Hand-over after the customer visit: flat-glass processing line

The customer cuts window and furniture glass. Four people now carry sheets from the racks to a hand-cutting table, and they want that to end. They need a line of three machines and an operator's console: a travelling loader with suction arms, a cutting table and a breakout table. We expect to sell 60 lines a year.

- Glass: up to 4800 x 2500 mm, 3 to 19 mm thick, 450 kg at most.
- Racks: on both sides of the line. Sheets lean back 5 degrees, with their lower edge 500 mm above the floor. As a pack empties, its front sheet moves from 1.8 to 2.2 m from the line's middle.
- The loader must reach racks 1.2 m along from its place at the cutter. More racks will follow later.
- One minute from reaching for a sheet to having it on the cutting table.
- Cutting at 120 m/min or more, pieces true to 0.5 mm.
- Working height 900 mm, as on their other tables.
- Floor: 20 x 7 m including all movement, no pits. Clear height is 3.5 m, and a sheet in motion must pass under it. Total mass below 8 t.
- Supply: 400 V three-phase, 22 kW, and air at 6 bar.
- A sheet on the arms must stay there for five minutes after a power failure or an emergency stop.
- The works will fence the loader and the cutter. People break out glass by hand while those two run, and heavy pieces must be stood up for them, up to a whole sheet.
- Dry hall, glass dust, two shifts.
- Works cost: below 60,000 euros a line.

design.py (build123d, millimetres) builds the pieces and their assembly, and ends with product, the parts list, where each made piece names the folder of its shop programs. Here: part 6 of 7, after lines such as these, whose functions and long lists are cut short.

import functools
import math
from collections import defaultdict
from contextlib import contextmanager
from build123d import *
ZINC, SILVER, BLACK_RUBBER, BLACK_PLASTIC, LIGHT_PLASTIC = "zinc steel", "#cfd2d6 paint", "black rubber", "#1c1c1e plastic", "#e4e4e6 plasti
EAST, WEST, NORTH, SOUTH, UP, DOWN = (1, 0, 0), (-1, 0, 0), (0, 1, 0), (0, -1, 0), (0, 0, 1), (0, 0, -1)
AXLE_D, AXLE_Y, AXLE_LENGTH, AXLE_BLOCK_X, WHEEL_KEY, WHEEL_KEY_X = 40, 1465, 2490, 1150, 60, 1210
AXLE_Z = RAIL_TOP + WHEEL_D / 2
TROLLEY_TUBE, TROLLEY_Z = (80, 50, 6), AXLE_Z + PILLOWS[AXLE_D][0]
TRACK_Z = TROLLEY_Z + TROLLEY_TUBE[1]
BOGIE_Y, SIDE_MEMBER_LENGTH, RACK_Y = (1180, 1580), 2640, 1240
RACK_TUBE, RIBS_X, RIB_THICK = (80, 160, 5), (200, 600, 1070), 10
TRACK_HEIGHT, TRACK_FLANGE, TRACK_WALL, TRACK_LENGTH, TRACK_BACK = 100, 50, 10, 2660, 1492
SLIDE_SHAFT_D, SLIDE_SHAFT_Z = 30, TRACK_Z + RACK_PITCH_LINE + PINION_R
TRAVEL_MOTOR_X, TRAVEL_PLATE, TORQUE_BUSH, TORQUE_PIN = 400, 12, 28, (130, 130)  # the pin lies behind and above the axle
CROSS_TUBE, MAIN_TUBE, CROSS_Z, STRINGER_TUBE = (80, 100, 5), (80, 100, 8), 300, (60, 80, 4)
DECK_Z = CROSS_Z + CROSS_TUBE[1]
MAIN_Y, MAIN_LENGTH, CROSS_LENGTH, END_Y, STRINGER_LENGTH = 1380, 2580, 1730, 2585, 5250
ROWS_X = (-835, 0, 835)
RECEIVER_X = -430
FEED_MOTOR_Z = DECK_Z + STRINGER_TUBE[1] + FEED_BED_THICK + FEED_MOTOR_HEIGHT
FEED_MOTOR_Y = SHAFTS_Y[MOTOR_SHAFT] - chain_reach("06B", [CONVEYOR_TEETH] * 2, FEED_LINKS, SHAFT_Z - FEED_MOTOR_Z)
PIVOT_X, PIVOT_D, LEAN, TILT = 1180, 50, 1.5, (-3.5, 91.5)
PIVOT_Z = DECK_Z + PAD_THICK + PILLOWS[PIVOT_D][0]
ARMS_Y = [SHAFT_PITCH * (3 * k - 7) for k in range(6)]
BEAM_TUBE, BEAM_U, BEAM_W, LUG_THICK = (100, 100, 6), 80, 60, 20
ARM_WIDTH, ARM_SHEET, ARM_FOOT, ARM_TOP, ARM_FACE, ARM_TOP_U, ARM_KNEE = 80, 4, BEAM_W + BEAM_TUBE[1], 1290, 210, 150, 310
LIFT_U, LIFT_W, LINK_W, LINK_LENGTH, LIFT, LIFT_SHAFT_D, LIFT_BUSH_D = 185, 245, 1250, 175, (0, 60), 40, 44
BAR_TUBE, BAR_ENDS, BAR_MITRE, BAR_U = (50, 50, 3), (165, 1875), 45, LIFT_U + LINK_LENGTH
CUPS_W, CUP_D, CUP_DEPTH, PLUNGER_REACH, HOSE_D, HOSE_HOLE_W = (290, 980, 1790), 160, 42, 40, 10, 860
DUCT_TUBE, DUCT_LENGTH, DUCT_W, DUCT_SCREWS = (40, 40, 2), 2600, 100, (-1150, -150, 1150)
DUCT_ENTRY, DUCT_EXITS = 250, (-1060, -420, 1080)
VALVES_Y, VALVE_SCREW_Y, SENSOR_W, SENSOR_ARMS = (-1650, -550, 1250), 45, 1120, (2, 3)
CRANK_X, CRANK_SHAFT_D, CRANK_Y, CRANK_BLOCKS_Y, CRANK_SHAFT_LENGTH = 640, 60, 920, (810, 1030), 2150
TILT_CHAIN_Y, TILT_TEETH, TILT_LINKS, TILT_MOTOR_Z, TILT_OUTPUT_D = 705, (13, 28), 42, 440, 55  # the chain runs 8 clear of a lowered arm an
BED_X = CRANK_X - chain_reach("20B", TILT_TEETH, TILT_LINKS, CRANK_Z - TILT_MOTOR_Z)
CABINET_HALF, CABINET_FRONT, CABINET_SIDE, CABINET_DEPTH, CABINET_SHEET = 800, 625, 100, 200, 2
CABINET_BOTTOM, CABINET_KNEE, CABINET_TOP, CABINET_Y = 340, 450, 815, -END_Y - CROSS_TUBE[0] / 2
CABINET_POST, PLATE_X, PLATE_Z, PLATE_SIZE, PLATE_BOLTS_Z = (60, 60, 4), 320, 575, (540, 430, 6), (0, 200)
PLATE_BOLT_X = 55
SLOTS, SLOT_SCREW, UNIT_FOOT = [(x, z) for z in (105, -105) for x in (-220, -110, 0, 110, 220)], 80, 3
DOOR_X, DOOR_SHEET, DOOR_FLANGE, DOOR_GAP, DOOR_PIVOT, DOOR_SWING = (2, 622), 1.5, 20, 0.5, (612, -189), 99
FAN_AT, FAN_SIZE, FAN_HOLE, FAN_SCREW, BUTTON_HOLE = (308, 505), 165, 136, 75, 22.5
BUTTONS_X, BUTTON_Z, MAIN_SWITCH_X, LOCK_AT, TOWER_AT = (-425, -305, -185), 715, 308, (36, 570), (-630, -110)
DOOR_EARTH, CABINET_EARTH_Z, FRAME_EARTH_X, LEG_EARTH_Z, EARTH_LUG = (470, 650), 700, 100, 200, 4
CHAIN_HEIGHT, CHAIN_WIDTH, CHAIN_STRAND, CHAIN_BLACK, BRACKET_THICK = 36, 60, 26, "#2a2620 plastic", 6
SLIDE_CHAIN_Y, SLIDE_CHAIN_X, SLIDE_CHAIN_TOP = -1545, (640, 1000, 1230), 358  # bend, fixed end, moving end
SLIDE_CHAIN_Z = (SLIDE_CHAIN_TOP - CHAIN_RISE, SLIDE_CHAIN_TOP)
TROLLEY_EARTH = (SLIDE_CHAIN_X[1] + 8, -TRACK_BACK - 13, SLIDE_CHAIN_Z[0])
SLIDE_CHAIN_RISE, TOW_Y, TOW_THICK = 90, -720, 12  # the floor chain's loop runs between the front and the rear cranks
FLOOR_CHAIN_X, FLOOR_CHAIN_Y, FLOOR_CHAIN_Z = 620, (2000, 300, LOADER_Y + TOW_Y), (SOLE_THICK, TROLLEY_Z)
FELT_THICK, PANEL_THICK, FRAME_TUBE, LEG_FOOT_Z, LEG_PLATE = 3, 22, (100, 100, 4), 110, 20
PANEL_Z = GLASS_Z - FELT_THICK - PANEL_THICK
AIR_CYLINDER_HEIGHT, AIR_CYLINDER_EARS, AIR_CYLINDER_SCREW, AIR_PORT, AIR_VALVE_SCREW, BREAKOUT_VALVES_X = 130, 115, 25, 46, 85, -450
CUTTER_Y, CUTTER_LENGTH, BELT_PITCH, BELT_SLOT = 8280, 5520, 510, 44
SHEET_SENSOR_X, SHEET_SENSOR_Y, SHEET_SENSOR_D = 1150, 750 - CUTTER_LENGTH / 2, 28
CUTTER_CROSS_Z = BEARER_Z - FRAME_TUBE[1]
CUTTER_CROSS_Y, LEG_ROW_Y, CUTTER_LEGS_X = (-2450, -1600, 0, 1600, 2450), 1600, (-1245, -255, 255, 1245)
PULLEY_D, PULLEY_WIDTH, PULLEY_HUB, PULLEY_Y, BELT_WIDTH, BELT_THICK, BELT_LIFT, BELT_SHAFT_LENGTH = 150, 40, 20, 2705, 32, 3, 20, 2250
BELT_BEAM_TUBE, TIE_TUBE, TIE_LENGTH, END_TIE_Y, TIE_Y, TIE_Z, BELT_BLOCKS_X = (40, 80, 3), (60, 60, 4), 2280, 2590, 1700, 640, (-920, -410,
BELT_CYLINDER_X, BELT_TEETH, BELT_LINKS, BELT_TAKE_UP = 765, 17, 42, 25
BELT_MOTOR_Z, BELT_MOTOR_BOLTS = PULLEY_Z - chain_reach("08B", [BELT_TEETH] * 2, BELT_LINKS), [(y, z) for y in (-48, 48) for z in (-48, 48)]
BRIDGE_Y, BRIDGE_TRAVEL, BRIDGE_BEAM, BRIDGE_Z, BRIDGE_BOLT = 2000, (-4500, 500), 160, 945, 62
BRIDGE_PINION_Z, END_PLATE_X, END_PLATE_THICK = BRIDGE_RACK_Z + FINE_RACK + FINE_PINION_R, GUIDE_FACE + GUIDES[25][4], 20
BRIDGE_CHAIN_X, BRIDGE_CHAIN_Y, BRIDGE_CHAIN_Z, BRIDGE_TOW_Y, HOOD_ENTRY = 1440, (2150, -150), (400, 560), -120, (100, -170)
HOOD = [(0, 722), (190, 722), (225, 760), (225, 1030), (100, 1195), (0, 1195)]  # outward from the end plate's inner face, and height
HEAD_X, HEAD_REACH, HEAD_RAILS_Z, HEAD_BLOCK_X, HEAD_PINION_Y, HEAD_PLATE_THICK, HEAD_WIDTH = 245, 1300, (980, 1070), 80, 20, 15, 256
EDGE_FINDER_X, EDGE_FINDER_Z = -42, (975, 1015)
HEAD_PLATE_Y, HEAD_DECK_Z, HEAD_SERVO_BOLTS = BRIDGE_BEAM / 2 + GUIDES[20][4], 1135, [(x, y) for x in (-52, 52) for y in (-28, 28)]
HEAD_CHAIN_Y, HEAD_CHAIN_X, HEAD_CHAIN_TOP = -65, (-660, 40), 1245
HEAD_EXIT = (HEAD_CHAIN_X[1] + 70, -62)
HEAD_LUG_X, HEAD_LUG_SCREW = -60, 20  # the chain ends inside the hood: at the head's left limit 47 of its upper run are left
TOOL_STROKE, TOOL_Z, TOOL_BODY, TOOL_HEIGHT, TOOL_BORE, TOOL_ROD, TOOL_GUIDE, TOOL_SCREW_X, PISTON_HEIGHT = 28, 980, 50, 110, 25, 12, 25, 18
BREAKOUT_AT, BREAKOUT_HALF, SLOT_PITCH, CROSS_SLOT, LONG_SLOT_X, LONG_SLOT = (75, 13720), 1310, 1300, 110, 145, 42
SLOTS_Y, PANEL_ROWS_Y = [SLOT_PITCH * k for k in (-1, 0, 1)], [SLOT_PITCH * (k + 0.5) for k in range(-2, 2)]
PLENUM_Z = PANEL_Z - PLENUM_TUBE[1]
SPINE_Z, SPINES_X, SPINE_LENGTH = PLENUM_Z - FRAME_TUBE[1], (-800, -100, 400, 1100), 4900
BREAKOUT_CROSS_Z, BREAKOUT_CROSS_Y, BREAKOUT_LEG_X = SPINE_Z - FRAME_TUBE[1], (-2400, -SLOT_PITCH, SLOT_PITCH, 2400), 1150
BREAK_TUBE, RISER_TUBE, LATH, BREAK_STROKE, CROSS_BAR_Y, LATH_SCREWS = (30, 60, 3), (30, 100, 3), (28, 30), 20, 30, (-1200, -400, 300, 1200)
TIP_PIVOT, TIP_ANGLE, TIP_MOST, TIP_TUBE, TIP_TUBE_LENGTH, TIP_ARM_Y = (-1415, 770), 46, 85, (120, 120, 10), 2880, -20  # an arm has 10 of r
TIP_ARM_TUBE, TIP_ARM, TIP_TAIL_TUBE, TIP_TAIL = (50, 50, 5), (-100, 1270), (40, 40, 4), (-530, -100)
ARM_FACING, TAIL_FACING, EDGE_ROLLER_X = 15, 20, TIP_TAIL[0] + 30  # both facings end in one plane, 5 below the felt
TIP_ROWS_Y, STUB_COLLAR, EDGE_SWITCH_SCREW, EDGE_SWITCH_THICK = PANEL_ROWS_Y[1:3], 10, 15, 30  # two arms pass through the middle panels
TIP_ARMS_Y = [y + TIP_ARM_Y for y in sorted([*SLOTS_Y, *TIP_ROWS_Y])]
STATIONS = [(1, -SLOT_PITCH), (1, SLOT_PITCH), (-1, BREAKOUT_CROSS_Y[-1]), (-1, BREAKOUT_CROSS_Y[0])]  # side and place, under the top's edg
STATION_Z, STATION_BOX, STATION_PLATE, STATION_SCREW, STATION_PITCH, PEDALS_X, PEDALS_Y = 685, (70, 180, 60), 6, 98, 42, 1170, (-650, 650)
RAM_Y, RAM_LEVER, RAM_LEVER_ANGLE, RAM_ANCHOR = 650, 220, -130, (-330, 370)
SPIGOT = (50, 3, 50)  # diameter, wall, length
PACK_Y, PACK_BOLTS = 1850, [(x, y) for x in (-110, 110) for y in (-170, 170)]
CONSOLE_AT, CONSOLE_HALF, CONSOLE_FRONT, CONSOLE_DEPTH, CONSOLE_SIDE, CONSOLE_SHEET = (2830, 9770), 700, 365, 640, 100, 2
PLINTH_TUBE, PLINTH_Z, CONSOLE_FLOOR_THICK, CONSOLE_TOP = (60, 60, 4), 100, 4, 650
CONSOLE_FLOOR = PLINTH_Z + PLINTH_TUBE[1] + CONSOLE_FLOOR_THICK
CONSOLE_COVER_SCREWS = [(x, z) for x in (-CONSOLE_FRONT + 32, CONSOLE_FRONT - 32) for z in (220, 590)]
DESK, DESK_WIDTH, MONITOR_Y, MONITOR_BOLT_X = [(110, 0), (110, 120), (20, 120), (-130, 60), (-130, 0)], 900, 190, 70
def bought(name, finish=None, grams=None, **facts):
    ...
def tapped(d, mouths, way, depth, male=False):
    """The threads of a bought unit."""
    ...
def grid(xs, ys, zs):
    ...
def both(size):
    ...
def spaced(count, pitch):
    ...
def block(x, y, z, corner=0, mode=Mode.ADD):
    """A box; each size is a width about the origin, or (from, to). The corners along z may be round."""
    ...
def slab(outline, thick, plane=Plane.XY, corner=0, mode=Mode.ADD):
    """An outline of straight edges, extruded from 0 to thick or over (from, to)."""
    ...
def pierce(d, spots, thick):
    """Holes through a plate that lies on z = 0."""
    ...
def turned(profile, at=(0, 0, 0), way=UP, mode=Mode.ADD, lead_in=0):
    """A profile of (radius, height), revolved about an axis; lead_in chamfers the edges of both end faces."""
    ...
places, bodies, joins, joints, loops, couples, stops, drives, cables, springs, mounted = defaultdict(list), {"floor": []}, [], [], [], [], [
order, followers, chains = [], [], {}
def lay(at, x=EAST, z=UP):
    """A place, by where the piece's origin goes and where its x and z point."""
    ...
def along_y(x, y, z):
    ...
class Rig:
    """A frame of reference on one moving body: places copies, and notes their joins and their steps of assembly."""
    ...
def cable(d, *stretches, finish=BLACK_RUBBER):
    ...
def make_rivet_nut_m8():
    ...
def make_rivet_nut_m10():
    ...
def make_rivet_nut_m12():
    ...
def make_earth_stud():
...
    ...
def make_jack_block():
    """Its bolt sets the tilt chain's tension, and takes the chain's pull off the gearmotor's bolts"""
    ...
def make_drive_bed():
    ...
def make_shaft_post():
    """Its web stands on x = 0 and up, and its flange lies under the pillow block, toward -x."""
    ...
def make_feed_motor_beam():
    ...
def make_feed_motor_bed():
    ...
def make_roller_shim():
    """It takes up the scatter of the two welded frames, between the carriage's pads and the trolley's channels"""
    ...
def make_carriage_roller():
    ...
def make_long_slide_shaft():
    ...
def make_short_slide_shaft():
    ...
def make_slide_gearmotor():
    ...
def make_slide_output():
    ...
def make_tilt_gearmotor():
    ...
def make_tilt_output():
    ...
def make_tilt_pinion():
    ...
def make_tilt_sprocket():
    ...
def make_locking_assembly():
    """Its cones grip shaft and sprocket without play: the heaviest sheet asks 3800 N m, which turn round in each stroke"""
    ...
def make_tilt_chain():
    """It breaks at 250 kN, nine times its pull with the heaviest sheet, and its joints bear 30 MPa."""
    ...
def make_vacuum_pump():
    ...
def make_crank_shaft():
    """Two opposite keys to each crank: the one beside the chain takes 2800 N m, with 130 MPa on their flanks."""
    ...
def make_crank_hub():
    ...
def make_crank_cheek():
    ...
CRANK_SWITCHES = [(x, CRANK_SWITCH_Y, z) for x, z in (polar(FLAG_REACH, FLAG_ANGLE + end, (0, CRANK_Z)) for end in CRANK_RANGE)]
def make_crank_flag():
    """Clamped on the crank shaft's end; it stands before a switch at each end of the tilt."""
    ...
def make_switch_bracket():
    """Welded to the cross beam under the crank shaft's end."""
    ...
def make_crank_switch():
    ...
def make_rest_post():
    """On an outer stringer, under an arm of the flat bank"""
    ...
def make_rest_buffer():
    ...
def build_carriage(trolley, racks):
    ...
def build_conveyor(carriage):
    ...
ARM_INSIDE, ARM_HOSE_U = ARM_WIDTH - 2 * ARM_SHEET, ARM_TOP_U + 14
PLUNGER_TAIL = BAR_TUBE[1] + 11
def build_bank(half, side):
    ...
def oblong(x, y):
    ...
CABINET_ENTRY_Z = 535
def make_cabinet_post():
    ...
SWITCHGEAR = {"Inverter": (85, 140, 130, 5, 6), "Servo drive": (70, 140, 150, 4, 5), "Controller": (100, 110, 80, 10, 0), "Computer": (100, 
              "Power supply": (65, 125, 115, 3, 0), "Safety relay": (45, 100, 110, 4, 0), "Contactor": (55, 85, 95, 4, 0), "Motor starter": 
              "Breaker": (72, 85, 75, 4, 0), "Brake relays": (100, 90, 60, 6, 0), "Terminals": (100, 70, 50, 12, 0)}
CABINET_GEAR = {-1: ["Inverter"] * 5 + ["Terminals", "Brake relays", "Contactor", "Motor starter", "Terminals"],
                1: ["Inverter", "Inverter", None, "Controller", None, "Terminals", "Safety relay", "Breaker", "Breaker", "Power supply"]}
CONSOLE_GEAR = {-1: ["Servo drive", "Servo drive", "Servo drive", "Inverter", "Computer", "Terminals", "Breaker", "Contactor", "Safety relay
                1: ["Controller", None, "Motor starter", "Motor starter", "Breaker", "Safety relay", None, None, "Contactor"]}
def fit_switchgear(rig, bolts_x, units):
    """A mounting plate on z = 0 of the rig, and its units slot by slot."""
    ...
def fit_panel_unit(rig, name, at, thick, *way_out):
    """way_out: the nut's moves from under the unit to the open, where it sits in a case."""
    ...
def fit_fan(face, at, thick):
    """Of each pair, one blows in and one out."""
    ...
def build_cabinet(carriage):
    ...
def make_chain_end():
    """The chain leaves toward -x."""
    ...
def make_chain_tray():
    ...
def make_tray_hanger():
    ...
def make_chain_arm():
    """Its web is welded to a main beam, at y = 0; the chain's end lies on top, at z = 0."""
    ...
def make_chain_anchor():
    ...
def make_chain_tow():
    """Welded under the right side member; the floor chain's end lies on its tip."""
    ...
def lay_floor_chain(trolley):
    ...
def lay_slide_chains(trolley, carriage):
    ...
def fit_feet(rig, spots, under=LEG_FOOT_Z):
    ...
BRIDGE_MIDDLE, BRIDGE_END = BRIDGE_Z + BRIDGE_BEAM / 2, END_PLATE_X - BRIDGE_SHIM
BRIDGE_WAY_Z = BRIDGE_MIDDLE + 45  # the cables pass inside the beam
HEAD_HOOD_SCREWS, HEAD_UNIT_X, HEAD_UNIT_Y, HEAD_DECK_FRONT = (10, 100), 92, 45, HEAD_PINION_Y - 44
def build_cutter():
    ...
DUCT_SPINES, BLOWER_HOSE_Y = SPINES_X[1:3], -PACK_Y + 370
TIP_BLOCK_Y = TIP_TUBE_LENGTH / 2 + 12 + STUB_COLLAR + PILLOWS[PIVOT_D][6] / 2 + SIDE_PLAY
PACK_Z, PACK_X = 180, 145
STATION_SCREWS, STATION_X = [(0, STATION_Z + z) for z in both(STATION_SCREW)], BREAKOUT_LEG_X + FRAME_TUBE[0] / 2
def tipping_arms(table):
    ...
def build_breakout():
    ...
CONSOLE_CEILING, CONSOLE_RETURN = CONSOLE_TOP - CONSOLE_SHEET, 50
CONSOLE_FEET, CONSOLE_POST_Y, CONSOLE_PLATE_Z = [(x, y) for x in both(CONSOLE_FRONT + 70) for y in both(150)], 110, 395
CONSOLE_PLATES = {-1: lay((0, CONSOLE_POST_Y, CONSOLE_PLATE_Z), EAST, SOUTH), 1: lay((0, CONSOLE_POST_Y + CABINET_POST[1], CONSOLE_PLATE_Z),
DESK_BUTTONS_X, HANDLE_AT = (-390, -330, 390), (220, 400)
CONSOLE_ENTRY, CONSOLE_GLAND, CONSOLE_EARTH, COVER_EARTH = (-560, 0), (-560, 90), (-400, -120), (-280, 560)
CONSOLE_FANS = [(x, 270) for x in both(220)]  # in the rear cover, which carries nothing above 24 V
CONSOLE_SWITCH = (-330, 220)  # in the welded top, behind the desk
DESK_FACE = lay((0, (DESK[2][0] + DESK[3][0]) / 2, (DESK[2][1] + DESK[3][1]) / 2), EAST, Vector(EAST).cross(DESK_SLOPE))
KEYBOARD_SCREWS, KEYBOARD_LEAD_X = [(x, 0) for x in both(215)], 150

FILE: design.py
@bought("industrial keyboard with trackball, USB", BLACK_PLASTIC, 1100, threads=tapped(5, [(*at, 0) for at in KEYBOARD_SCREWS], UP, 8))
def make_keyboard():
    with BuildPart() as keyboard:
        block(460, 130, (0, 12), corner=8)
        for y in spaced(5, 22):
            block((-210, 110), (y - 9, y + 9), (12, 16))
        turned([(0, 12), (24, 12), (16, 22), (0, 26)], (170, 0, 0))
        pierce(5, KEYBOARD_SCREWS, 8)
    return keyboard.part


@bought("monitor 22 inch on a frame stand, 24 V 25 W", "#e8ebf0 plastic", 5200, threads=tapped(6, [(x, 0, 0) for x in both(MONITOR_BOLT_X)], UP, 12))
def make_monitor():
    with BuildPart() as monitor:
        block(190, 60, (0, 14), corner=6)
        block(180, (0, 24), (14, 420))
        block(140, (0, 24), (130, 290), mode=Mode.SUBTRACT)
        slab(oblong(510, (305, 605)), (0, 34), Plane.XZ, 6)
        block(486, (-34, -32), (322, 594), mode=Mode.SUBTRACT)
        pierce(6, [(x, 0) for x in both(MONITOR_BOLT_X)], 12)
    return monitor.part


def build_console():
    console = Rig("floor", Pos(*CONSOLE_AT))
    halves, t = [console.on(at=Rot(0, 0, turn)) for turn in (0, 180)], CONSOLE_SHEET
    with console.group("console"):
        floor = console.put("Console floor", (0, 0, CONSOLE_FLOOR - CONSOLE_FLOOR_THICK))
        console.earth((*CONSOLE_EARTH, CONSOLE_FLOOR), UP, floor)
        ends = []
        for half in halves:
            half.put("Plinth rail", (0, (PLINTH_TUBE[0] - CONSOLE_DEPTH) / 2, PLINTH_Z), DOWN, weld=floor)
            tie = half.put("Plinth end", along_y(CONSOLE_FRONT - PLINTH_TUBE[0] / 2, 0, PLINTH_Z), DOWN, weld=floor)
            half.put("Plinth foot plate", along_y(CONSOLE_FEET[-1][0], 0, PLINTH_Z + 8), EAST, weld=tie)
            ends.append(half.put("Console end", weld=floor))
        console.put_all("Console post", [lay((x, CONSOLE_POST_Y, 0), UP, NORTH) for x in both(PLATE_BOLT_X)], weld=floor)
        top = console.put("Console top", (0, 0, CONSOLE_CEILING), weld=ends)
        lid = console.on(at=Pos(0, 0, CONSOLE_TOP))
        face = lid.on(at=DESK_FACE)
        desk = lid.put("Desk", weld=top)
        for way in (WEST, EAST):
            lid.put("Desk end", lay((way[0] * (DESK_WIDTH + t) / 2 - t / 2, 0, 0), NORTH, EAST), way, weld=desk)
        fit_feet(console, CONSOLE_FEET, PLINTH_Z + 8)
        under = console.on(at=lay((0, 0, CONSOLE_FLOOR - CONSOLE_FLOOR_THICK), EAST, DOWN))
        under.grommets("Large grommet", [(CONSOLE_ENTRY[0], -CONSOLE_ENTRY[1], 0)], UP, floor)
        fit_panel_unit(under, "Cable gland", (CONSOLE_GLAND[0], -CONSOLE_GLAND[1]), CONSOLE_FLOOR_THICK, (300, 0, 0), (0, -400, 0))
        lid.grommets("Small grommet", [(0, MONITOR_Y + 70, 0)], UP, top)
        for y, way in ((CONSOLE_POST_Y, SOUTH), (CONSOLE_POST_Y + CABINET_POST[1], NORTH)):
            console.rivet_nuts(10, grid(both(PLATE_BOLT_X), [y], [CONSOLE_PLATE_Z + z for z in PLATE_BOLTS_Z]), way, "Console post")
    face.put("Keyboard")
    face.screws("Cap screw M5x8", [(*at, -t) for at in KEYBOARD_SCREWS], DOWN)
    for x, name in zip(DESK_BUTTONS_X, ("Push button", "Push button", "Stop button")):
        fit_panel_unit(face, name, (x, 0), t, (0, 0, -200), (-x / 2, 0, 0), (0, -400, 0))
    fit_panel_unit(lid, "Main switch", CONSOLE_SWITCH, t, (100, 0, 0), (0, 300, 0))
    lid.put("Monitor", (0, MONITOR_Y, 0))
    lid.screws("Cap screw M6x12", grid(both(MONITOR_BOLT_X), [MONITOR_Y], [-t]), DOWN)
    for side, units in CONSOLE_GEAR.items():
        fit_switchgear(console.on(at=CONSOLE_PLATES[side]), both(PLATE_BOLT_X), units)
    for half, posts, name in zip(halves, (ends, ends[::-1]), ("Console cover", "Console rear cover")):
        front = half.on(at=lay((0, -CONSOLE_DEPTH / 2, 0), EAST, SOUTH))
        outside = front.on(at=Pos(0, 0, t))
        for x, z in CONSOLE_COVER_SCREWS:
            front.rivet_nuts(5, [(x, z, 0)], UP, posts[x < 0])
        with front.group(name.lower()):
            front.earth((*COVER_EARTH, 0), DOWN, front.put(name))
            fit_panel_unit(outside, "Cover handle", HANDLE_AT, t)
            if half is halves[1]:
                for at in CONSOLE_FANS:
                    fit_fan(outside, at, t)
        front.screws("Button screw M5x12", [(x, z, t) for x, z in CONSOLE_COVER_SCREWS])
    return console


# ================================================================ cables and hoses
MOTOR_LEAD, SIGNAL_LEAD, WIRE = 12, 8, 5
AIR_BLUE, LEAD_ORANGE, EARTH_GREEN = "#2a6ad0 rubber", "#e07818 rubber", "#7fb82c rubber"


def backward(stretch):
    return stretch[::-1]


class Panel:
    """The wiring of a mounting plate: all leads run in the gap between its two rows of units, each in a lane of its own."""

    def __init__(self, rig, units):
        self.rig, self.units, self.taken = rig, units, 0

    def terminal(self, slot, lane):
        (x, y), height = SLOTS[slot], SWITCHGEAR[self.units[slot]][1]
        return (x, y - math.copysign(height / 2, y), lane[1]), (x, *lane)

    def lane(self):
        self.taken += 1
        return 12 * (self.taken % 3 - 1), 24 + 3 * (self.taken // 3 % 5)

    def link(self, d, *slots):
        for a, b in zip(slots, slots[1:]):
            lane = self.lane()
            first, second = self.terminal(a, lane), self.terminal(b, lane)
            cable(d, self.rig.route(*first, *backward(second), bend=25) if first[1] != second[1] else self.rig.through(first[0], second[0]))

    def leave(self, slot, side):
        """From a unit to the plate's edge on that side."""
        lane = self.lane()
        return self.rig.route(*self.terminal(slot, lane), (side * (PLATE_SIZE[0] / 2 - 10), *lane), bend=25)


def wire_cabinet(cabinet):
    """Gives the left and the right plate."""
    left, right = (Panel(cabinet.on(at=lay((side * PLATE_X, -CABINET_SHEET, PLATE_Z), EAST, SOUTH)), CABINET_GEAR[side]) for side in (-1, 1))
    left.link(SIGNAL_LEAD, 7, 0, 1, 2, 3, 4)  # main contactor to the inverters
    left.link(WIRE, 9, 6, 5)  # brake relays
    right.link(SIGNAL_LEAD, 7, 8, 9)  # breakers and power supply
    right.link(WIRE, 9, 3, 6, 5)  # 24 V
    right.link(SIGNAL_LEAD, 0, 1)
    for d, a, b in ((SIGNAL_LEAD, 7, 7), (SIGNAL_LEAD, 8, 8), (SIGNAL_LEAD, 4, 0), (WIRE, 7, 6), (WIRE, 9, 3), (WIRE, 4, 3), (WIRE, 5, 5)):
        cable(d, left.leave(a, 1), backward(right.leave(b, -1)))
    stem, inside, hinge = 36 - CABINET_DEPTH, 22 - CABINET_DEPTH, DOOR_PIVOT[0] - 60

    def over_hinge(side, x, z, depth, lift):
        """From the back of a unit in a door, by a loop at the hinge, to the outer edge of the plate."""
        door = cabinet.on("left door" if side < 0 else "right door")
        return (door.route((x, depth, z), (x, depth + 14, z), (x + side * 40, inside, PLATE_Z + lift), (side * hinge, inside, PLATE_Z + lift), bend=20)
                + cabinet.through((side * (hinge + 90), -130, PLATE_Z + lift / 2), (side * (hinge + 95), -60, PLATE_Z)))

    for k, x in enumerate(BUTTONS_X):
        cable(WIRE, over_hinge(-1, x, BUTTON_Z, stem, 30 + 8 * k), backward(left.leave(5, -1)))
    for lift, slot, panel in ((30, 5, right), (45, 7, right)):  # to the main switch and back
        cable(MOTOR_LEAD, over_hinge(1, MAIN_SWITCH_X, BUTTON_Z, stem, lift), backward(panel.leave(slot, 1)))
    for side, panel in ((-1, left), (1, right)):
        cable(WIRE, over_hinge(side, side * DOOR_EARTH[0], DOOR_EARTH[1], DOOR_SHEET + 13 - CABINET_DEPTH, 15), backward(panel.leave(5, side)), finish=EARTH_GREEN)
    cable(WIRE, right.leave(5, -1), cabinet.route((12, -35, PLATE_Z + 30), (0, -35, CABINET_EARTH_Z - 50), (0, -CABINET_SHEET - EARTH_LUG, CABINET_EARTH_Z - 6)), finish=EARTH_GREEN)
    for side, panel, slot in ((-1, left, 5), (1, right, 9)):
        door = cabinet.on("left door" if side < 0 else "right door")
        cable(WIRE, door.through((side * (FAN_AT[0] + FAN_HOLE / 2), inside, FAN_AT[1]), (side * (hinge - 40), inside, PLATE_Z + 7), (side * hinge, inside, PLATE_Z + 7)),
              cabinet.through((side * (hinge + 90), -130, PLATE_Z - 30), (side * (hinge + 95), -60, PLATE_Z)), backward(panel.leave(slot, side)))
    cable(WIRE, cabinet.route((*TOWER_AT, CABINET_TOP - 36), (*TOWER_AT, PLATE_Z + 30), (TOWER_AT[0], -50, PLATE_Z)), backward(left.leave(5, -1)))
    return left, right


def wire_bank(bank, side):
    """Hoses from the valves to every cup, and the sensors' leads."""
    middle, beam_w, elbow_u = BEAM_U + BEAM_TUBE[0] / 2, BEAM_W + BEAM_TUBE[1] / 2, BAR_U + BAR_TUBE[0] / 2 - PLUNGER_TAIL - 10
    low, mid, high = CUPS_W
    for k, y in enumerate(ARMS_Y):
        arm, bar, valve_y = bank.on(at=Pos(0, y)), bank.on(f"{side} bar {k + 1}", Pos(0, y)), VALVES_Y[k // 2] - y
        top = (ARM_HOSE_U, 0, ARM_TOP)

        def from_valve(lane, *onward):
            dy, du = 10.5 * lane, 10 * (k % 2) - 5
            return arm.route((middle + du, valve_y + dy, ARM_FOOT), (middle + du, valve_y + dy, beam_w + dy), (middle + du, dy, beam_w + dy), (middle + du, dy, ARM_FOOT + 30), *onward, bend=35)

        cable(HOSE_D, from_valve(-1, (top[0], -11, HOSE_HOLE_W), top), arm.through((top[0] + 8, 0, ARM_TOP + 90), (top[0] + 30, 0, ARM_TOP + 210)),
              bar.through((elbow_u - 105, 0, high - 210), (elbow_u - 20, 0, high - 110), (elbow_u, 0, high - 24)))
        cable(HOSE_D, from_valve(1, (top[0] - 10, 0, HOSE_HOLE_W), (ARM_FACE, 0, HOSE_HOLE_W)), arm.through((ARM_FACE + 45, 0, HOSE_HOLE_W - 5)),
              bar.through((elbow_u - 22, 0, HOSE_HOLE_W + 15), (elbow_u, 0, mid - 60), (elbow_u, 0, mid - 24)))
        cable(HOSE_D, from_valve(0, (middle + 10, 0, LIFT_W + 40), (ARM_FACE, 0, ARM_KNEE - 16)), arm.through((ARM_FACE + 35, 0, ARM_KNEE + 45)),
              bar.through((elbow_u - 30, 0, low + 105), (elbow_u, 0, low + 60), (elbow_u, 0, low + 24)))
        if k in SENSOR_ARMS:
            cable(WIRE, bar.through((BAR_U + 40, 15, SENSOR_W), (BAR_U + 25, 36, SENSOR_W - 10), (BAR_U - 30, 34, SENSOR_W - 100), (BAR_U - 75, 12, HOSE_HOLE_W + 30)),
                  arm.route((ARM_FACE + 35, 8, HOSE_HOLE_W), (top[0], 8, HOSE_HOLE_W), (top[0], 22, HOSE_HOLE_W - 200), (middle + 13, 0, ARM_FOOT + 30), (middle + 13, 0, beam_w), (middle + 13, valve_y, beam_w), (middle + 13, valve_y, ARM_FOOT), bend=30))
    duct_u, inlets = BEAM_U - DUCT_TUBE[1] / 2, []
    for d, du, dw, finish in ((MOTOR_LEAD, -4, -11, BLACK_RUBBER), (WIRE + 1, 6, 11, BLACK_RUBBER), (6, 5, 0, AIR_BLUE)):  # vacuum, signals, blow-off air
        u = duct_u + du
        inlet = [(0, DUCT_ENTRY - 90, DUCT_W + 20), (u, DUCT_ENTRY, DUCT_W + 90), (u, DUCT_ENTRY, DUCT_W + dw)]
        inlets.append(bank.route(*inlet, bend=40))
        for y, way_out in zip(VALVES_Y, DUCT_EXITS):
            beside = math.copysign(20, y - way_out)
            cable(d, bank.route(inlet[-1], (u, way_out, DUCT_W + dw), (u, way_out, DUCT_W + 80 + dw / 2), (u, y - 4 * beside, DUCT_W + 80 + dw / 2), (u - 10, y + dw, ARM_FOOT + 25), (middle - 25, y + dw, ARM_FOOT + 25), bend=36), finish=finish)
    motor_w = 500 + 0.3 * 350
    return bank.route((0, -130, 90), (70, -130, ARM_FOOT + 40), (235, -130, motor_w - 200), (235, -100, motor_w), (235, -34, motor_w)), *inlets

def wire_loader(trolley, halves, banks):
    """Gives the way of the signal cable to the console, along the floor as far as the cutter."""
    carriage, floor = halves["right"], Rig("floor")
    left, right = wire_cabinet(carriage.on(at=Pos(0, CABINET_Y)))
    top, gap_z = DECK_Z + STRINGER_TUBE[1], DECK_Z + 30
    lanes = iter([*((x, z) for z in (7, 21, 35, 49) for x in spaced(4, 13)), (0, 58), (0, 28), (0, 42), (0, 14), (13, 58)])

    def trunk(panel, slot, y, *onward):
        """Out of the cabinet's back, and along the top of the middle stringer as far as y."""
        x, z = next(lanes)
        entry = CABINET_ENTRY_Z + z - 28
        return panel.leave(slot, 1 if panel is left else -1) + carriage.route((x, CABINET_Y - 45, entry + 8), (x, CABINET_Y - 15, entry), (x, CABINET_Y + 60, entry), (x, CABINET_Y + 250, top + z), (x, y, top + z), *onward)

    # to the trolley and the floor, through the energy chains
    chain_z, tray_z = SLIDE_CHAIN_Z[1] + SLIDE_CHAIN_RISE + CHAIN_HEIGHT / 2, SLIDE_CHAIN_Z[0] + CHAIN_HEIGHT / 2

    def to_trolley(panel, slot, dy, end="front"):
        y, beyond, turn = dy - 1500, SLIDE_CHAIN_X[2] + 20, 1 if end == "front" else -1
        corners = [(200, y, top + 20), (ROWS_X[2] + 60, y, top + 20), (beyond - 50, y, top + 30), (beyond, y, chain_z + 20), (beyond, SLIDE_CHAIN_Y, chain_z)]
        return trunk(panel, slot, turn * y, *[(turn * x, turn * y, z) for x, y, z in corners]) + backward(chains[end])

    tray_end, under, inside = (SLIDE_CHAIN_X[1] + 60, SLIDE_CHAIN_Y, tray_z), RACK_BEAM_Z - 20, RACK_Y - RACK_TUBE[0]
    down = [tray_end, (tray_end[0], -AXLE_Y + 40, under), (tray_end[0], -inside + 30, under)]
    beside_member, before_tow = (AXLE_BLOCK_X + 15, TROLLEY_Z - 25), (TOW_Y - 90, TROLLEY_Z + CHAIN_HEIGHT / 2)
    to_floor = (trolley.route(*down, (beside_member[0], -inside + 130, beside_member[1]), (beside_member[0], before_tow[0], beside_member[1]), (FLOOR_CHAIN_X, *before_tow), (FLOOR_CHAIN_X, TOW_Y - 25, before_tow[1]))
                + backward(chains["travel"]) + floor.through((FLOOR_CHAIN_X, FLOOR_CHAIN_Y[1] - 30, 24)))
    cable(14, to_trolley(right, 5, -14), to_floor, floor.through((FLOOR_CHAIN_X, FLOOR_CHAIN_Y[1] - 130, 8)), finish=LEAD_ORANGE)
    stud = Vector(TROLLEY_EARTH) + Vector(0, 0, 13)
    cable(WIRE, to_trolley(right, 5, 24), trolley.through((stud.X, SLIDE_CHAIN_Y + 15, tray_z + 6), stud), finish=EARTH_GREEN)
    beside, start = FLOOR_CHAIN_X - 45, FLOOR_CHAIN_Y[1]
    link = to_trolley(right, 6, 0) + to_floor + floor.route((beside + 25, start - 70, 6), (beside - 55, start - 70, 4), (beside - 55, start + 120, 4), (beside, start + 300, 4), (beside, CUTTER_Y, 4), bend=40)
    to_motor = [(700, inside - 30, under), (700, AXLE_Y + 250, under), (TRAVEL_MOTOR_X + 113, AXLE_Y + 250, AXLE_Z - 10)]
    cable(MOTOR_LEAD, to_trolley(right, 0, 0, "rear"), trolley.route(*[(-x, -y, z) for x, y, z in down], *to_motor))
    socket_y, before, switch_z = SWITCH_SCREWS[0] - 20 - AXLE_Y, -TRACK_BACK - WHEEL_COVER[2], TRACK_Z - SWITCH_CASE / 2
    cable(SIGNAL_LEAD, to_trolley(right, 3, 14), trolley.route((tray_end[0] - 25, SLIDE_CHAIN_Y, tray_z), (tray_end[0] + 20, before + 5, switch_z), (SWITCH_X - 8, before + 5, switch_z), (SWITCH_X - 8, socket_y, switch_z), bend=25))
    round_cover = [(SWITCH_X + 8, socket_y, switch_z), (SWITCH_X + 8, before - 12, switch_z), (SWITCH_X + 8, before - 12, TRACK_Z + 20), (SWITCH_X - 80, -TRACK_BACK - 8, TRACK_Z + 20)]
    cable(WIRE, trolley.route(*round_cover, *[(-x, y, z) for x, y, z in backward(round_cover)], bend=18))
    # on the carriage
    cable(MOTOR_LEAD, trunk(right, 1, -20, (-90, 10, top + 10), (-149, 80, SLIDE_SHAFT_Z + 135)))
    cable(10, trunk(left, 4, FEED_MOTOR_Y, (100, FEED_MOTOR_Y + 130, top + 30), (375, FEED_MOTOR_Y + 130, FEED_MOTOR_Z + 60), (375, FEED_MOTOR_Y + 38, FEED_MOTOR_Z + 95)))
    cable(10, trunk(left, 8, -290, (120, -290, top + 10), (BED_X - 78, -290, CROSS_Z + 130)))
    tee, beyond = (70, -60, top + 20), SLIDE_CHAIN_X[2] + 20
    from_tee = carriage.route(tee, (tee[0], -1470, top + 20), (beyond - 50, -1470, top + 25), (beyond, -1470, chain_z + 20), (beyond, SLIDE_CHAIN_Y, chain_z))
    cable(8, from_tee, backward(chains["front"]), to_floor, floor.through((FLOOR_CHAIN_X + 20, FLOOR_CHAIN_Y[1] - 130, 5)), finish=AIR_BLUE)  # works air for the blow-off
    receiver = (RECEIVER_X, 60, DECK_Z + 70)
    cable(20, carriage.route((BED_X - 55, -450, CROSS_Z + 250), (110, -450, top + 55), (110, -30, top + 55), (RECEIVER_X + 90, -30, top + 55), (RECEIVER_X, -25, receiver[2]), receiver, bend=70))
    for (side, half), bank, slots in zip(halves.items(), banks, ((0, 1), (2, 3))):
        lift_lead, hose, signal, air = wire_bank(bank, side)
        turn = 1 if side == "right" else -1

        def across(dy, y):
            """Along the middle beam and over the outer stringer."""
            return half.route((150, dy, gap_z), (CRANK_X + 70, dy, gap_z), (ROWS_X[2] - 40, dy, top + 12), (ROWS_X[2] + 90, dy, top + 12), (PIVOT_X - 130, y, PIVOT_Z - 10))

        box = (turn * BED_X, turn * 300, TILT_MOTOR_Z + 110)
        cable(MOTOR_LEAD, trunk(left, slots[0], box[1], (turn * 120, box[1], box[2]), (box[0] - turn * 45, *box[1:])))
        cable(MOTOR_LEAD, trunk(left, slots[1], -turn * 20, (turn * 70, -turn * 20, top)), across(-20, -130), lift_lead)
        cable(WIRE + 1, trunk(right, 3, 0, (turn * 70, 0, top)), across(0, DUCT_ENTRY - 130), signal)
        cable(6, carriage.through(tee, (turn * 90, turn * 10, top + 20)), across(10, DUCT_ENTRY - 120), air, finish=AIR_BLUE)
        for x, y, z in CRANK_SWITCHES:
            loop = y + 100 + x / 10
            cable(WIRE, trunk(right, 3, turn * loop, (turn * 90, turn * loop, top + 20)), half.route((CRANK_X - 250, loop, z), (CRANK_X + x, loop, z), (CRANK_X + x, y + 45, z), bend=40))
        start = [(RECEIVER_X + 50, 130, receiver[2] + 30), (RECEIVER_X + 120, 110, top + 60)]
        feed = carriage.route(*start, (-100, 25, top + 70), (70, 20, top + 50)) if turn > 0 else carriage.route(*start, (-200, -20, top + 20))
        cable(MOTOR_LEAD, feed, across(20, DUCT_ENTRY - 110)[turn < 0:], hose)
    cable(WIRE, carriage.route((0, 300, top + 40), (-150, 450, top + 110), (RECEIVER_X, 450, top + 110), (RECEIVER_X, 450, receiver[2] + 60)))  # vacuum switch
    x, z = next(lanes)
    entry = CABINET_ENTRY_Z + z - 28
    cable(WIRE, right.leave(5, -1), carriage.route((x, CABINET_Y - 45, entry), (x, CABINET_Y + 12, entry), (FRAME_EARTH_X, CABINET_Y + 12, entry), (FRAME_EARTH_X, -END_Y, entry - 50), (FRAME_EARTH_X, -END_Y, DECK_Z + 13), bend=20), finish=EARTH_GREEN)
    return link


def wire_console(console):
    """Gives the front and the rear plate."""
    front, rear = (Panel(console.on(at=CONSOLE_PLATES[side]), CONSOLE_GEAR[side]) for side in (-1, 1))
    front.link(SIGNAL_LEAD, 5, 6, 7, 0, 1, 2, 3)
    front.link(SIGNAL_LEAD, 6, 9)
    front.link(WIRE, 9, 8, 7)
    front.link(WIRE, 8, 0, 1, 2, 3)  # quick stop and safe torque off
    front.link(WIRE, 9, 4, 2)
    rear.link(SIGNAL_LEAD, 4, 8, 3, 2)  # the breakout table's own breaker and contactor
    rear.link(WIRE, 0, 5, 8)
    rear.link(WIRE, 0, 2)
    edge = PLATE_SIZE[0] / 2 + 50
    round_plates = console.through((edge, CONSOLE_POST_Y - 10, CONSOLE_PLATE_Z), (edge, CONSOLE_POST_Y + 70, CONSOLE_PLATE_Z))
    for d, a, b in ((SIGNAL_LEAD, 5, 4), (WIRE, 4, 0), (WIRE, 8, 5)):
        cable(d, front.leave(a, 1), round_plates, backward(rear.leave(b, -1)))
    face = console.on(at=Pos(0, 0, CONSOLE_TOP) * DESK_FACE)
    for x, depth, slot in [*zip(DESK_BUTTONS_X, [-36] * 3, (5, 5, 8)), (KEYBOARD_LEAD_X, 0, 4)]:
        side = math.copysign(1, x)
        cable(WIRE, face.through((x, 0, depth), (x, 0, depth - 40)), console.through((side * edge, 20, CONSOLE_PLATE_Z + 120)), backward(front.leave(slot, side)))
    cable(SIGNAL_LEAD, console.route((0, MONITOR_Y + 24, CONSOLE_TOP + 380), (0, MONITOR_Y + 70, CONSOLE_TOP + 330), (0, MONITOR_Y + 70, CONSOLE_CEILING - 30), (edge, 230, CONSOLE_CEILING - 30), (edge, CONSOLE_POST_Y, CONSOLE_PLATE_Z + 60)), backward(front.leave(4, 1)))
    back, (switch_x, switch_y), switch_z, beside = CONSOLE_DEPTH / 2 - 25, CONSOLE_SWITCH, CONSOLE_TOP - 36, -edge - 10
    cable(14, console.route((CONSOLE_GLAND[0], 400, 7), (*CONSOLE_GLAND, 7), (*CONSOLE_GLAND, CONSOLE_FLOOR + 170), (switch_x - 7, switch_y, switch_z - 110), (switch_x - 7, switch_y, switch_z)), finish=LEAD_ORANGE)  # works mains
    cable(MOTOR_LEAD, console.route((switch_x + 7, switch_y, switch_z), (switch_x + 7, switch_y, switch_z - 90), (beside, 70, CONSOLE_PLATE_Z), bend=40), backward(front.leave(5, -1)))
    for x, z in CONSOLE_FANS:
        side = math.copysign(1, x)
        cable(WIRE, rear.leave(0, -side), console.route((side * (edge - 20), 220, CONSOLE_PLATE_Z), (side * (edge - 10), back, z + 40), (x + side * FAN_HOLE / 2, back, z + 20), bend=20))
    stud_x, stud_z, stud_y = *COVER_EARTH, CONSOLE_DEPTH / 2 - 13
    for way in ([(stud_x, -stud_y, stud_z), (stud_x, 60 - stud_y, stud_z), (beside, 0, CONSOLE_PLATE_Z)],
                [(-stud_x, stud_y, stud_z), (-stud_x - 5, stud_y - 18, stud_z), (edge, stud_y - 40, stud_z), (edge, 60, CONSOLE_PLATE_Z)],
                [(*CONSOLE_EARTH, CONSOLE_FLOOR + 13), (*CONSOLE_EARTH, CONSOLE_FLOOR + 80), (beside, 60, CONSOLE_PLATE_Z)]):
        cable(WIRE, console.route(*way, bend=20), backward(front.leave(5, math.copysign(1, way[-1][0]))), finish=EARTH_GREEN)
    return front, rear


def wire_tables(link, console, table, lift, bridge, head, breakout, barrel):
    front, rear = wire_console(console)
    lanes = iter([(x, y) for x in spaced(5, 11) for y in spaced(5, 11)])
    leg = Vector(CUTTER_LEGS_X[-1] + 80, LEG_ROW_Y - 110)

    def to_table(panel, slot, *onward):
        """Down through the console's floor, and over to the foot of the cutting table's leg."""
        dx, dy = next(lanes)
        x, y, spread = CONSOLE_ENTRY[0] + dx, CONSOLE_ENTRY[1] + dy, dy + dx / 3
        return (panel.leave(slot, -1 if panel is front else 1) + console.route((-400, 90 if panel is front else 180, CONSOLE_PLATE_Z), (x, y, CONSOLE_PLATE_Z - 60), (x, y, 28 + dx), (x - 200, spread, 7))
                + table.route((leg.X + 200, leg.Y + spread, 7), (leg.X + dx, leg.Y + spread, 7), *onward))

    cable(SIGNAL_LEAD, link, backward(to_table(front, 8, (FLOOR_CHAIN_X - 45, leg.Y, 4), (FLOOR_CHAIN_X - 45, leg.Y - 300, 4))))
    stud = LEG_ROW_Y - FRAME_TUBE[0] / 2 - 13
    cable(WIRE, to_table(front, 5, (CUTTER_LEGS_X[-1], leg.Y, 60), (CUTTER_LEGS_X[-1], leg.Y, LEG_EARTH_Z), (CUTTER_LEGS_X[-1], stud, LEG_EARTH_Z)), finish=EARTH_GREEN)
    # bridge and head
    tray_z, fixed = BRIDGE_CHAIN_Z[0] + CHAIN_HEIGHT / 2, BRIDGE_CHAIN_Y[1]
    to_chain = [(leg.X, leg.Y - 60, tray_z), (leg.X, fixed - 130, tray_z), (BRIDGE_CHAIN_X, fixed - 130, tray_z)]
    hood_x, hood_y = END_PLATE_X + HOOD_ENTRY[0], HOOD_ENTRY[1]

    def to_hood(dx, *onward):
        tow = BRIDGE_CHAIN_Z[1] + CHAIN_HEIGHT / 2
        return chains["bridge"] + bridge.route((BRIDGE_CHAIN_X, BRIDGE_TOW_Y - 30, tow), (BRIDGE_CHAIN_X, hood_y - 40, tow), (hood_x + dx, hood_y - 20, tow), (hood_x + dx, hood_y, HOOD[0][1] - 30), (hood_x + dx, hood_y, BRIDGE_Z), *onward, bend=45)

    socket = BRIDGE_PINION_Z + 170
    behind_servo = END_PLATE_X + END_PLATE_THICK + 16
    in_beam = [(hood_x, -130, BRIDGE_WAY_Z), (behind_servo, -80, BRIDGE_WAY_Z), (behind_servo, 0, BRIDGE_WAY_Z), (END_PLATE_X - 100, 0, BRIDGE_WAY_Z - 5)]
    cable(10, to_table(front, 0, *to_chain), to_hood(-11, (hood_x, -110, socket + 30), (hood_x, -65, socket)), finish=LEAD_ORANGE)
    cable(10, to_table(front, 1, *to_chain), to_hood(0, *in_beam, *[(-x, y, z) for x, y, z in backward(in_beam)], (-hood_x, -110, socket), (-hood_x, -65, socket)), finish=LEAD_ORANGE)
    exit_x, deck = HEAD_EXIT[0], HEAD_DECK_Z + HEAD_PLATE_THICK
    out_of_beam = [(exit_x + 100, -40, BRIDGE_MIDDLE), (*HEAD_EXIT, BRIDGE_MIDDLE), (*HEAD_EXIT, BRIDGE_Z + BRIDGE_BEAM + 30), (exit_x - 60, HEAD_CHAIN_Y, BRIDGE_Z + BRIDGE_BEAM + 20)]
    entry_z = HEAD_CHAIN_TOP + 55

    def to_head(*onward):
        return to_hood(11, *in_beam, *out_of_beam) + chains["head"] + head.route((HEAD_LUG_X + 30, HEAD_CHAIN_Y, HEAD_CHAIN_TOP + 20), (HEAD_LUG_X + 80, HEAD_CHAIN_Y, HEAD_CHAIN_TOP + 20), *onward, bend=25)

    past_servo = [(HEAD_LUG_X + 80, HEAD_CHAIN_Y, entry_z + 20), (-HEAD_UNIT_X, HEAD_CHAIN_Y + 20, entry_z + 20)]
    valves_z = TIE_Z - AIR_CYLINDER_HEIGHT + 20
    cable(9, to_table(front, 2, *to_chain), to_head((HEAD_LUG_X + 80, HEAD_PINION_Y - 40, entry_z)), finish=LEAD_ORANGE)
    cable(WIRE, to_table(rear, 0, *to_chain), to_head(*past_servo, (-HEAD_UNIT_X, HEAD_UNIT_Y - 10, entry_z), (-HEAD_UNIT_X, HEAD_UNIT_Y - 10, deck + 95)))
    cable(6, table.route((60, TIE_Y - 35, valves_z), (60, TIE_Y - 90, valves_z + 30), (60, leg.Y, valves_z + 30), (leg.X, leg.Y, valves_z + 30), *to_chain), to_head(*past_servo, (-HEAD_UNIT_X, HEAD_UNIT_Y + 10, entry_z), (-HEAD_UNIT_X, HEAD_UNIT_Y + 10, deck + 95)), finish=AIR_BLUE)
    tool_y, tool_top = HEAD_PLATE_Y + HEAD_PLATE_THICK + TOOL_BODY / 2, TOOL_Z + TOOL_HEIGHT + 20
    cable(6, head.route((-HEAD_UNIT_X, HEAD_UNIT_Y + 25, deck + 40), (-HEAD_UNIT_X, tool_y + 45, deck + 40), (0, tool_y + 55, tool_top), (0, tool_y + 24, tool_top), bend=30), finish=AIR_BLUE)
    cable(4, head.route((HEAD_UNIT_X, HEAD_UNIT_Y + 24, deck + 20), (HEAD_UNIT_X, tool_y, deck + 20), (35, tool_y, TOOL_Z), (12, tool_y, TOOL_Z - 45), bend=30), finish="clear")
    cable(WIRE, to_table(front, 4, *to_chain), to_head(*past_servo, (-HEAD_UNIT_X, tool_y - 8, entry_z), (EDGE_FINDER_X, tool_y - 8, deck), (EDGE_FINDER_X, tool_y - 8, EDGE_FINDER_Z[1] + 10)))
    under_frame, plug_z = CUTTER_CROSS_Z - 20, PANEL_Z - 20
    for x in both(SHEET_SENSOR_X):
        run = [(leg.X, leg.Y, under_frame), (SHEET_SENSOR_X, leg.Y, under_frame), (SHEET_SENSOR_X, SHEET_SENSOR_Y + 150, under_frame)]
        cable(WIRE, to_table(rear, 0, *run, (x, SHEET_SENSOR_Y, under_frame), (x, SHEET_SENSOR_Y, plug_z)))
    # belts and their lift
    motor = (TIE_LENGTH / 2 + 75, -PULLEY_Y + 123, BELT_MOTOR_Z - 147)
    cable(10, to_table(front, 3, (leg.X, leg.Y - 60, motor[2] - 40), (leg.X, -PULLEY_Y + 400, motor[2] - 40)), lift.through((motor[0], motor[1] + 100, motor[2] - 20), motor))
    to_valves = to_table(rear, 0, (leg.X, leg.Y, valves_z + 50), (0, leg.Y, valves_z + 50), (0, TIE_Y - 90, valves_z + 30), (0, TIE_Y - 32, valves_z + 30))
    cable(SIGNAL_LEAD, to_valves)
    dump_y = 35 - TIE_Y
    cable(WIRE, to_table(front, 8, (leg.X, leg.Y - 20, valves_z + 10), (0, leg.Y - 20, valves_z + 10), (0, dump_y, valves_z + 10)))
    cable(10, table.route((-45, dump_y, valves_z), (-45, TIE_Y - 35, valves_z)), finish=AIR_BLUE)
    for x in both(BELT_CYLINDER_X):
        port = math.copysign(25, x)
        cable(10, table.route((port, TIE_Y + 35, valves_z), (port, TIE_Y + 85, valves_z), (x, TIE_Y + 85, valves_z), (x, TIE_Y + AIR_PORT, valves_z), bend=35), finish=AIR_BLUE)
        cable(10, table.route((x, TIE_Y - AIR_PORT, valves_z), (x, -TIE_Y + AIR_PORT, valves_z)), finish=AIR_BLUE)
    # breakout table
    valve_y, under, beside_spine = -SLOT_PITCH, BREAKOUT_CROSS_Z - 15, SPINES_X[2] + 80
    island, foot_y = (BREAKOUT_VALVES_X, valve_y, SPINE_Z + 18), BREAKOUT_CROSS_Y[0] + 110

    def to_breakout(slot, dx, *onward):
        x = BREAKOUT_LEG_X + dx
        return to_table(rear, slot, (leg.X + dx + 60, leg.Y + 300, 7)) + breakout.route((x + 140, foot_y - 400, 7), (x + 140, foot_y, 7), (x, foot_y, PACK_Z + 120), *onward)

    stud = (BREAKOUT_LEG_X, BREAKOUT_CROSS_Y[0] + FRAME_TUBE[0] / 2 + 13, LEG_EARTH_Z)
    cable(WIRE, to_table(front, 5, (leg.X + 26, leg.Y + 300, 7)), breakout.route((stud[0] + 106, foot_y - 400, 7), (stud[0] + 106, foot_y + 30, 7), (stud[0], foot_y + 30, LEG_EARTH_Z), stud, bend=30), finish=EARTH_GREEN)
    cable(MOTOR_LEAD, to_breakout(2, -12, (PACK_X + 300, -PACK_Y - 70, PACK_Z + 190), (PACK_X + 123, -PACK_Y - 70, PACK_Z + 190)))
    cable(10, to_breakout(3, 0, (beside_spine, -PACK_Y, under), (beside_spine, PACK_Y + 150, under), (PACK_X + 42, PACK_Y + 150, PACK_Z + 215)))
    cable(WIRE, to_breakout(0, 9, (beside_spine + 9, -PACK_Y, under), (beside_spine + 9, PACK_Y - 100, under), (PACK_X + 150, PACK_Y, PACK_Z + 235), (PACK_X + 75, PACK_Y, PACK_Z + 235)))
    cable(SIGNAL_LEAD, to_breakout(0, 17, (600, foot_y, SPINE_Z - 20), (island[0], foot_y, SPINE_Z - 20), (island[0], valve_y - 150, island[2]), (island[0], valve_y - 35, island[2])))
    tee, port_x, first = (130, TIE_Y + 150, valves_z), island[0] + 52, BREAKOUT_CROSS_Y[0]
    cable(10, table.route(tee, (130, dump_y + 300, valves_z), (45, dump_y + 150, valves_z), (45, dump_y, valves_z)), finish=AIR_BLUE)
    cable(10, table.route(tee, (130, CUTTER_CROSS_Y[-1], valves_z)), breakout.route((port_x, first - 200, island[2]), (port_x, first - 35, island[2])), finish=AIR_BLUE)
    cable(10, breakout.route((port_x, first + 35, island[2]), (port_x, valve_y - 35, island[2])), finish=AIR_BLUE)
    cable(10, table.route(tee, (*tee[:2], 5), (400, TIE_Y + 300, 5)), finish=AIR_BLUE)  # works air, 6 bar
    cable(WIRE, to_breakout(5, -22, (600, foot_y + 15, SPINE_Z - 20), (island[0] - 40, foot_y + 15, SPINE_Z - 20), (island[0] - 40, first + 80, island[2]), (island[0] - 40, first + 35, island[2])))
    for k, (side, y) in enumerate(STATIONS):
        x, lane, run = side * (STATION_X + STATION_PLATE + STATION_BOX[2] / 2), y - math.copysign(150, y), BREAKOUT_LEG_X - 100 - 10 * k
        cable(SIGNAL_LEAD, to_breakout(5, -32 - 9 * k, (run, foot_y, under), (run, lane, under), (x, lane, under), (x, y, under), (x, y, STATION_Z - STATION_BOX[1] / 2)))
    for k, y in enumerate(PEDALS_Y):
        run = PEDALS_X - 200 - 10 * k
        cable(SIGNAL_LEAD, to_breakout(0, -70 - 9 * k, (run, foot_y, under), (run, y, under), (run, y, 30), (PEDALS_X - 100, y, 30)))
    # to the stop rollers' switches, along an outrigger and the torque tube
    arms, half, along, level = tipping_arms(breakout), TIP_TUBE[0] / 2, 50 - TIP_BLOCK_Y, TIP_PIVOT[1] - 120
    root = (-half - 6, 40 - TIP_TUBE_LENGTH / 2, half - 6)
    cable(SIGNAL_LEAD, to_breakout(0, -88, (940, foot_y + 55, under), (-1050, foot_y + 55, under), (-1050, along, under), (-1050, along, level), (TIP_PIVOT[0] - 85, along, level)),
          arms.through((-half - 25, root[1], -10), root))
    for y in TIP_ARMS_Y:
        lead_y = y - TIP_TAIL_TUBE[0] / 2 - EDGE_SWITCH_THICK / 2
        cable(WIRE, arms.route(root, (root[0], lead_y, root[2]), (EDGE_ROLLER_X, lead_y, root[2]), (EDGE_ROLLER_X, lead_y, root[2] + 15), bend=20))
    below = SPINE_Z - 15
    for k, y in enumerate([slot + CROSS_BAR_Y for slot in SLOTS_Y]):
        x, beside = island[0] - 58 + 24 * k, y + 150
        start = [(x, valve_y + 35, island[2]), (x, beside, island[2])]
        cable(10, breakout.route(*start, (SPINES_X[0] + 110, beside, PLENUM_Z - 20), (SPINES_X[0] + 110, y, PLENUM_Z + 20), (SPINES_X[0] + AIR_PORT, y, PLENUM_Z + 20), bend=35), finish=AIR_BLUE)
        cable(10, breakout.route(start[-1], (x + 120, beside, below), (SPINES_X[3] - 110, beside, below), (SPINES_X[3] - 110, y, PLENUM_Z + 20), (SPINES_X[3] - AIR_PORT, y, PLENUM_Z + 20), bend=35), finish=AIR_BLUE)
    x = island[0] + 14
    cable(10, breakout.route((x, valve_y + 35, island[2]), (x, valve_y + 110, island[2]), (x + 100, valve_y + 200, below - 20), (LONG_SLOT_X - 40, valve_y + 200, below - 20), (LONG_SLOT_X - 40, valve_y + 110, island[2]), (LONG_SLOT_X - 40, valve_y + AIR_PORT, island[2]), bend=35), finish=AIR_BLUE)
    cable(10, breakout.route((LONG_SLOT_X + 40, valve_y + AIR_PORT, island[2]), (LONG_SLOT_X + 40, -valve_y - AIR_PORT, island[2])), finish=AIR_BLUE)
    for dx, spine in zip(both(110), DUCT_SPINES):
        mouth = (PACK_X + dx, 175 - PACK_Y, PACK_Z + 110)
        cable(SPIGOT[0] + 6, breakout.through(mouth, (mouth[0] + 0.2 * dx, mouth[1] + 90, mouth[2] + 20), (spine - 0.3 * dx, BLOWER_HOSE_Y - 25, mouth[2] + 110), (spine, BLOWER_HOSE_Y, SPINE_Z - 90), (spine, BLOWER_HOSE_Y, SPINE_Z - SPIGOT[2])))
    for dx, port in zip(both(30), (160, 200)):
        z = PACK_Z + 235
        cable(16, breakout.route((PACK_X + dx, PACK_Y - 23, z), (PACK_X + dx, RAM_Y - 280 - dx, z), (RAM_ANCHOR[0], RAM_Y - 280 - dx, z), bend=150), barrel.through((port - 20, 0, 190), (port, 0, 130), (port, 0, 80)))


def pose(crank, lift):
    return {"left crank": crank, "left lift": lift}


if __name__ == "__main__":
    trolley, racks = build_trolley(*lay_track())
    lay_floor_chain(trolley)
    carriage, halves = build_carriage(trolley, racks)
    build_conveyor(carriage)
    banks = [build_bank(half, side) for side, half in halves.items()]
    build_cabinet(carriage)
    lay_slide_chains(trolley, carriage)
    cutter = build_cutter()
    breakout = build_breakout()
    console = build_console()
    link = wire_loader(trolley, halves, banks)
    wire_tables(link, console, *cutter, *breakout)
    assembly = Compound(children=[
        *[at * make_rail_sole() for at in places["Rail sole"]],  # Rail sole
        *[at * make_rail_wedge() for at in places["Rail wedge"]],  # Rail wedge
        *[at * make_rail() for at in places["Rail"]],  # Rail
        *[at * make_rail_sleeper() for at in places["Rail sleeper"]],  # Rail sleeper
        *[at * make_rail_stop() for at in places["Rail stop"]],  # Rail stop
        *[at * make_dock_cam() for at in places["Dock cam"]],  # Dock cam
        *[at * make_rack_beam() for at in places["Rack beam"]],  # Rack beam
        *[at * make_bogie_tube() for at in places["Bogie tube"]],  # Bogie tube
        *[at * make_axle_hanger() for at in places["Axle hanger"]],  # Axle hanger
        *[at * make_trolley_rib() for at in places["Trolley rib"]],  # Trolley rib
        *[at * make_track_channel() for at in places["Track channel"]],  # Track channel
        *[at * make_wheel_cover() for at in places["Wheel cover"]],  # Wheel cover
        *[at * make_tray_hanger() for at in places["Tray hanger"]],  # Tray hanger
        *[at * make_chain_tray() for at in places["Chain tray"]],  # Chain tray
        *[at * make_rivet_nut_m12() for at in places["Rivet nut M12"]],  # Rivet nut M12
        *[at * make_rivet_nut_m8() for at in places["Rivet nut M8"]],  # Rivet nut M8
        *[at * make_travel_motor_plate() for at in places["Travel motor plate"]],  # Travel motor plate
        *[at * make_earth_stud() for at in places["Earth stud"]],  # Earth stud
        *[at * make_side_member() for at in places["Side member"]],  # Side member
        *[at * make_chain_tow() for at in places["Chain tow"]],  # Chain tow
        *[at * make_axle() for at in places["Axle"]],  # Axle
        *[at * make_axle_pillow_block() for at in places["Axle pillow block"]],  # Axle pillow block
        *[at * make_output_key() for at in places["Output key"]],  # Output key
        *[at * make_travel_gearmotor() for at in places["Travel gearmotor"]],  # Travel gearmotor
        *[at * make_travel_output() for at in places["Travel output"]],  # Travel output
        *[at * make_wheel_key() for at in places["Wheel key"]],  # Wheel key
        *[at * make_free_wheel() for at in places["Free wheel"]],  # Free wheel
        *[at * make_guide_wheel() for at in places["Guide wheel"]],  # Guide wheel
        *[at * make_approach_rack() for at in places["Approach rack"]],  # Approach rack
        *[at * make_travel_switch() for at in places["Travel switch"]],  # Travel switch
        *[at * make_switch_plunger() for at in places["Switch plunger"]],  # Switch plunger
        *[at * make_chain_anchor() for at in places["Chain anchor"]],  # Chain anchor
        *[at * make_chain_end() for at in places["Chain end"]],  # Chain end
        *[at * make_middle_beam() for at in places["Middle beam"]],  # Middle beam
        *[at * make_stringer() for at in places["Stringer"]],  # Stringer
        *[at * make_cross_beam() for at in places["Cross beam"]],  # Cross beam
        *[at * make_main_beam() for at in places["Main beam"]],  # Main beam
        *[at * make_pivot_pad() for at in places["Pivot pad"]],  # Pivot pad
        *[at * make_beam_pad() for at in places["Beam pad"]],  # Beam pad
        *[at * make_chain_arm() for at in places["Chain arm"]],  # Chain arm
        *[at * make_crank_pad() for at in places["Crank pad"]],  # Crank pad
        *[at * make_switch_bracket() for at in places["Switch bracket"]],  # Switch bracket
        *[at * make_drive_bed() for at in places["Drive bed"]],  # Drive bed
        *[at * make_feed_motor_beam() for at in places["Feed motor beam"]],  # Feed motor beam
        *[at * make_feed_motor_bed() for at in places["Feed motor bed"]],  # Feed motor bed
        *[at * make_shaft_post() for at in places["Shaft post"]],  # Shaft post
        *[at * make_stringer_cap() for at in places["Stringer cap"]],  # Stringer cap
        *[at * make_cabinet_post() for at in places["Cabinet post"]],  # Cabinet post
        *[at * make_rivet_nut_m10() for at in places["Rivet nut M10"]],  # Rivet nut M10
        *[at * make_slide_gearmotor() for at in places["Slide gearmotor"]],  # Slide gearmotor
        *[at * make_slide_output() for at in places["Slide output"]],  # Slide output
        *[at * make_slide_key() for at in places["Slide key"]],  # Slide key
        *[at * make_flange_bearing() for at in places["Flange bearing"]],  # Flange bearing
        *[at * make_roller_shim() for at in places["Roller shim"]],  # Roller shim
        *[at * make_carriage_roller() for at in places["Carriage roller"]],  # Carriage roller
        *[at * make_approach_pinion() for at in places["Approach pinion"]],  # Approach pinion
        *[at * make_short_slide_shaft() for at in places["Short slide shaft"]],  # Short slide shaft
        *[at * make_pinion_pin() for at in places["Pinion pin"]],  # Pinion pin
        *[at * make_long_slide_shaft() for at in places["Long slide shaft"]],  # Long slide shaft
        *[at * make_rest_post() for at in places["Rest post"]],  # Rest post
        *[at * make_rest_buffer() for at in places["Rest buffer"]],  # Rest buffer
        *[at * make_jack_block() for at in places["Jack block"]],  # Jack block
        *[at * make_crank_bearer() for at in places["Crank bearer"]],  # Crank bearer
        *[at * make_keeper() for at in places["Keeper"]],  # Keeper
        *[at * make_tilt_gearmotor() for at in places["Tilt gearmotor"]],  # Tilt gearmotor
        *[at * make_tilt_output() for at in places["Tilt output"]],  # Tilt output
        *[at * make_tilt_pinion() for at in places["Tilt pinion"]],  # Tilt pinion
        *[at * make_crank_shaft() for at in places["Crank shaft"]],  # Crank shaft
        *[at * make_crank_pillow_block() for at in places["Crank pillow block"]],  # Crank pillow block
        *[at * make_locking_assembly() for at in places["Locking assembly"]],  # Locking assembly
        *[at * make_tilt_sprocket() for at in places["Tilt sprocket"]],  # Tilt sprocket
        *[at * make_crank_key() for at in places["Crank key"]],  # Crank key
        *[at * make_crank_hub() for at in places["Crank hub"]],  # Crank hub
        *[at * make_crank_cheek() for at in places["Crank cheek"]],  # Crank cheek
        *[at * make_crank_flag() for at in places["Crank flag"]],  # Crank flag
        *[at * make_crank_switch() for at in places["Crank switch"]],  # Crank switch

        *[at * make_tilt_chain() for at in places["Tilt chain"]],  # Tilt chain
        *[at * make_vacuum_pump() for at in places["Vacuum pump"]],  # Vacuum pump
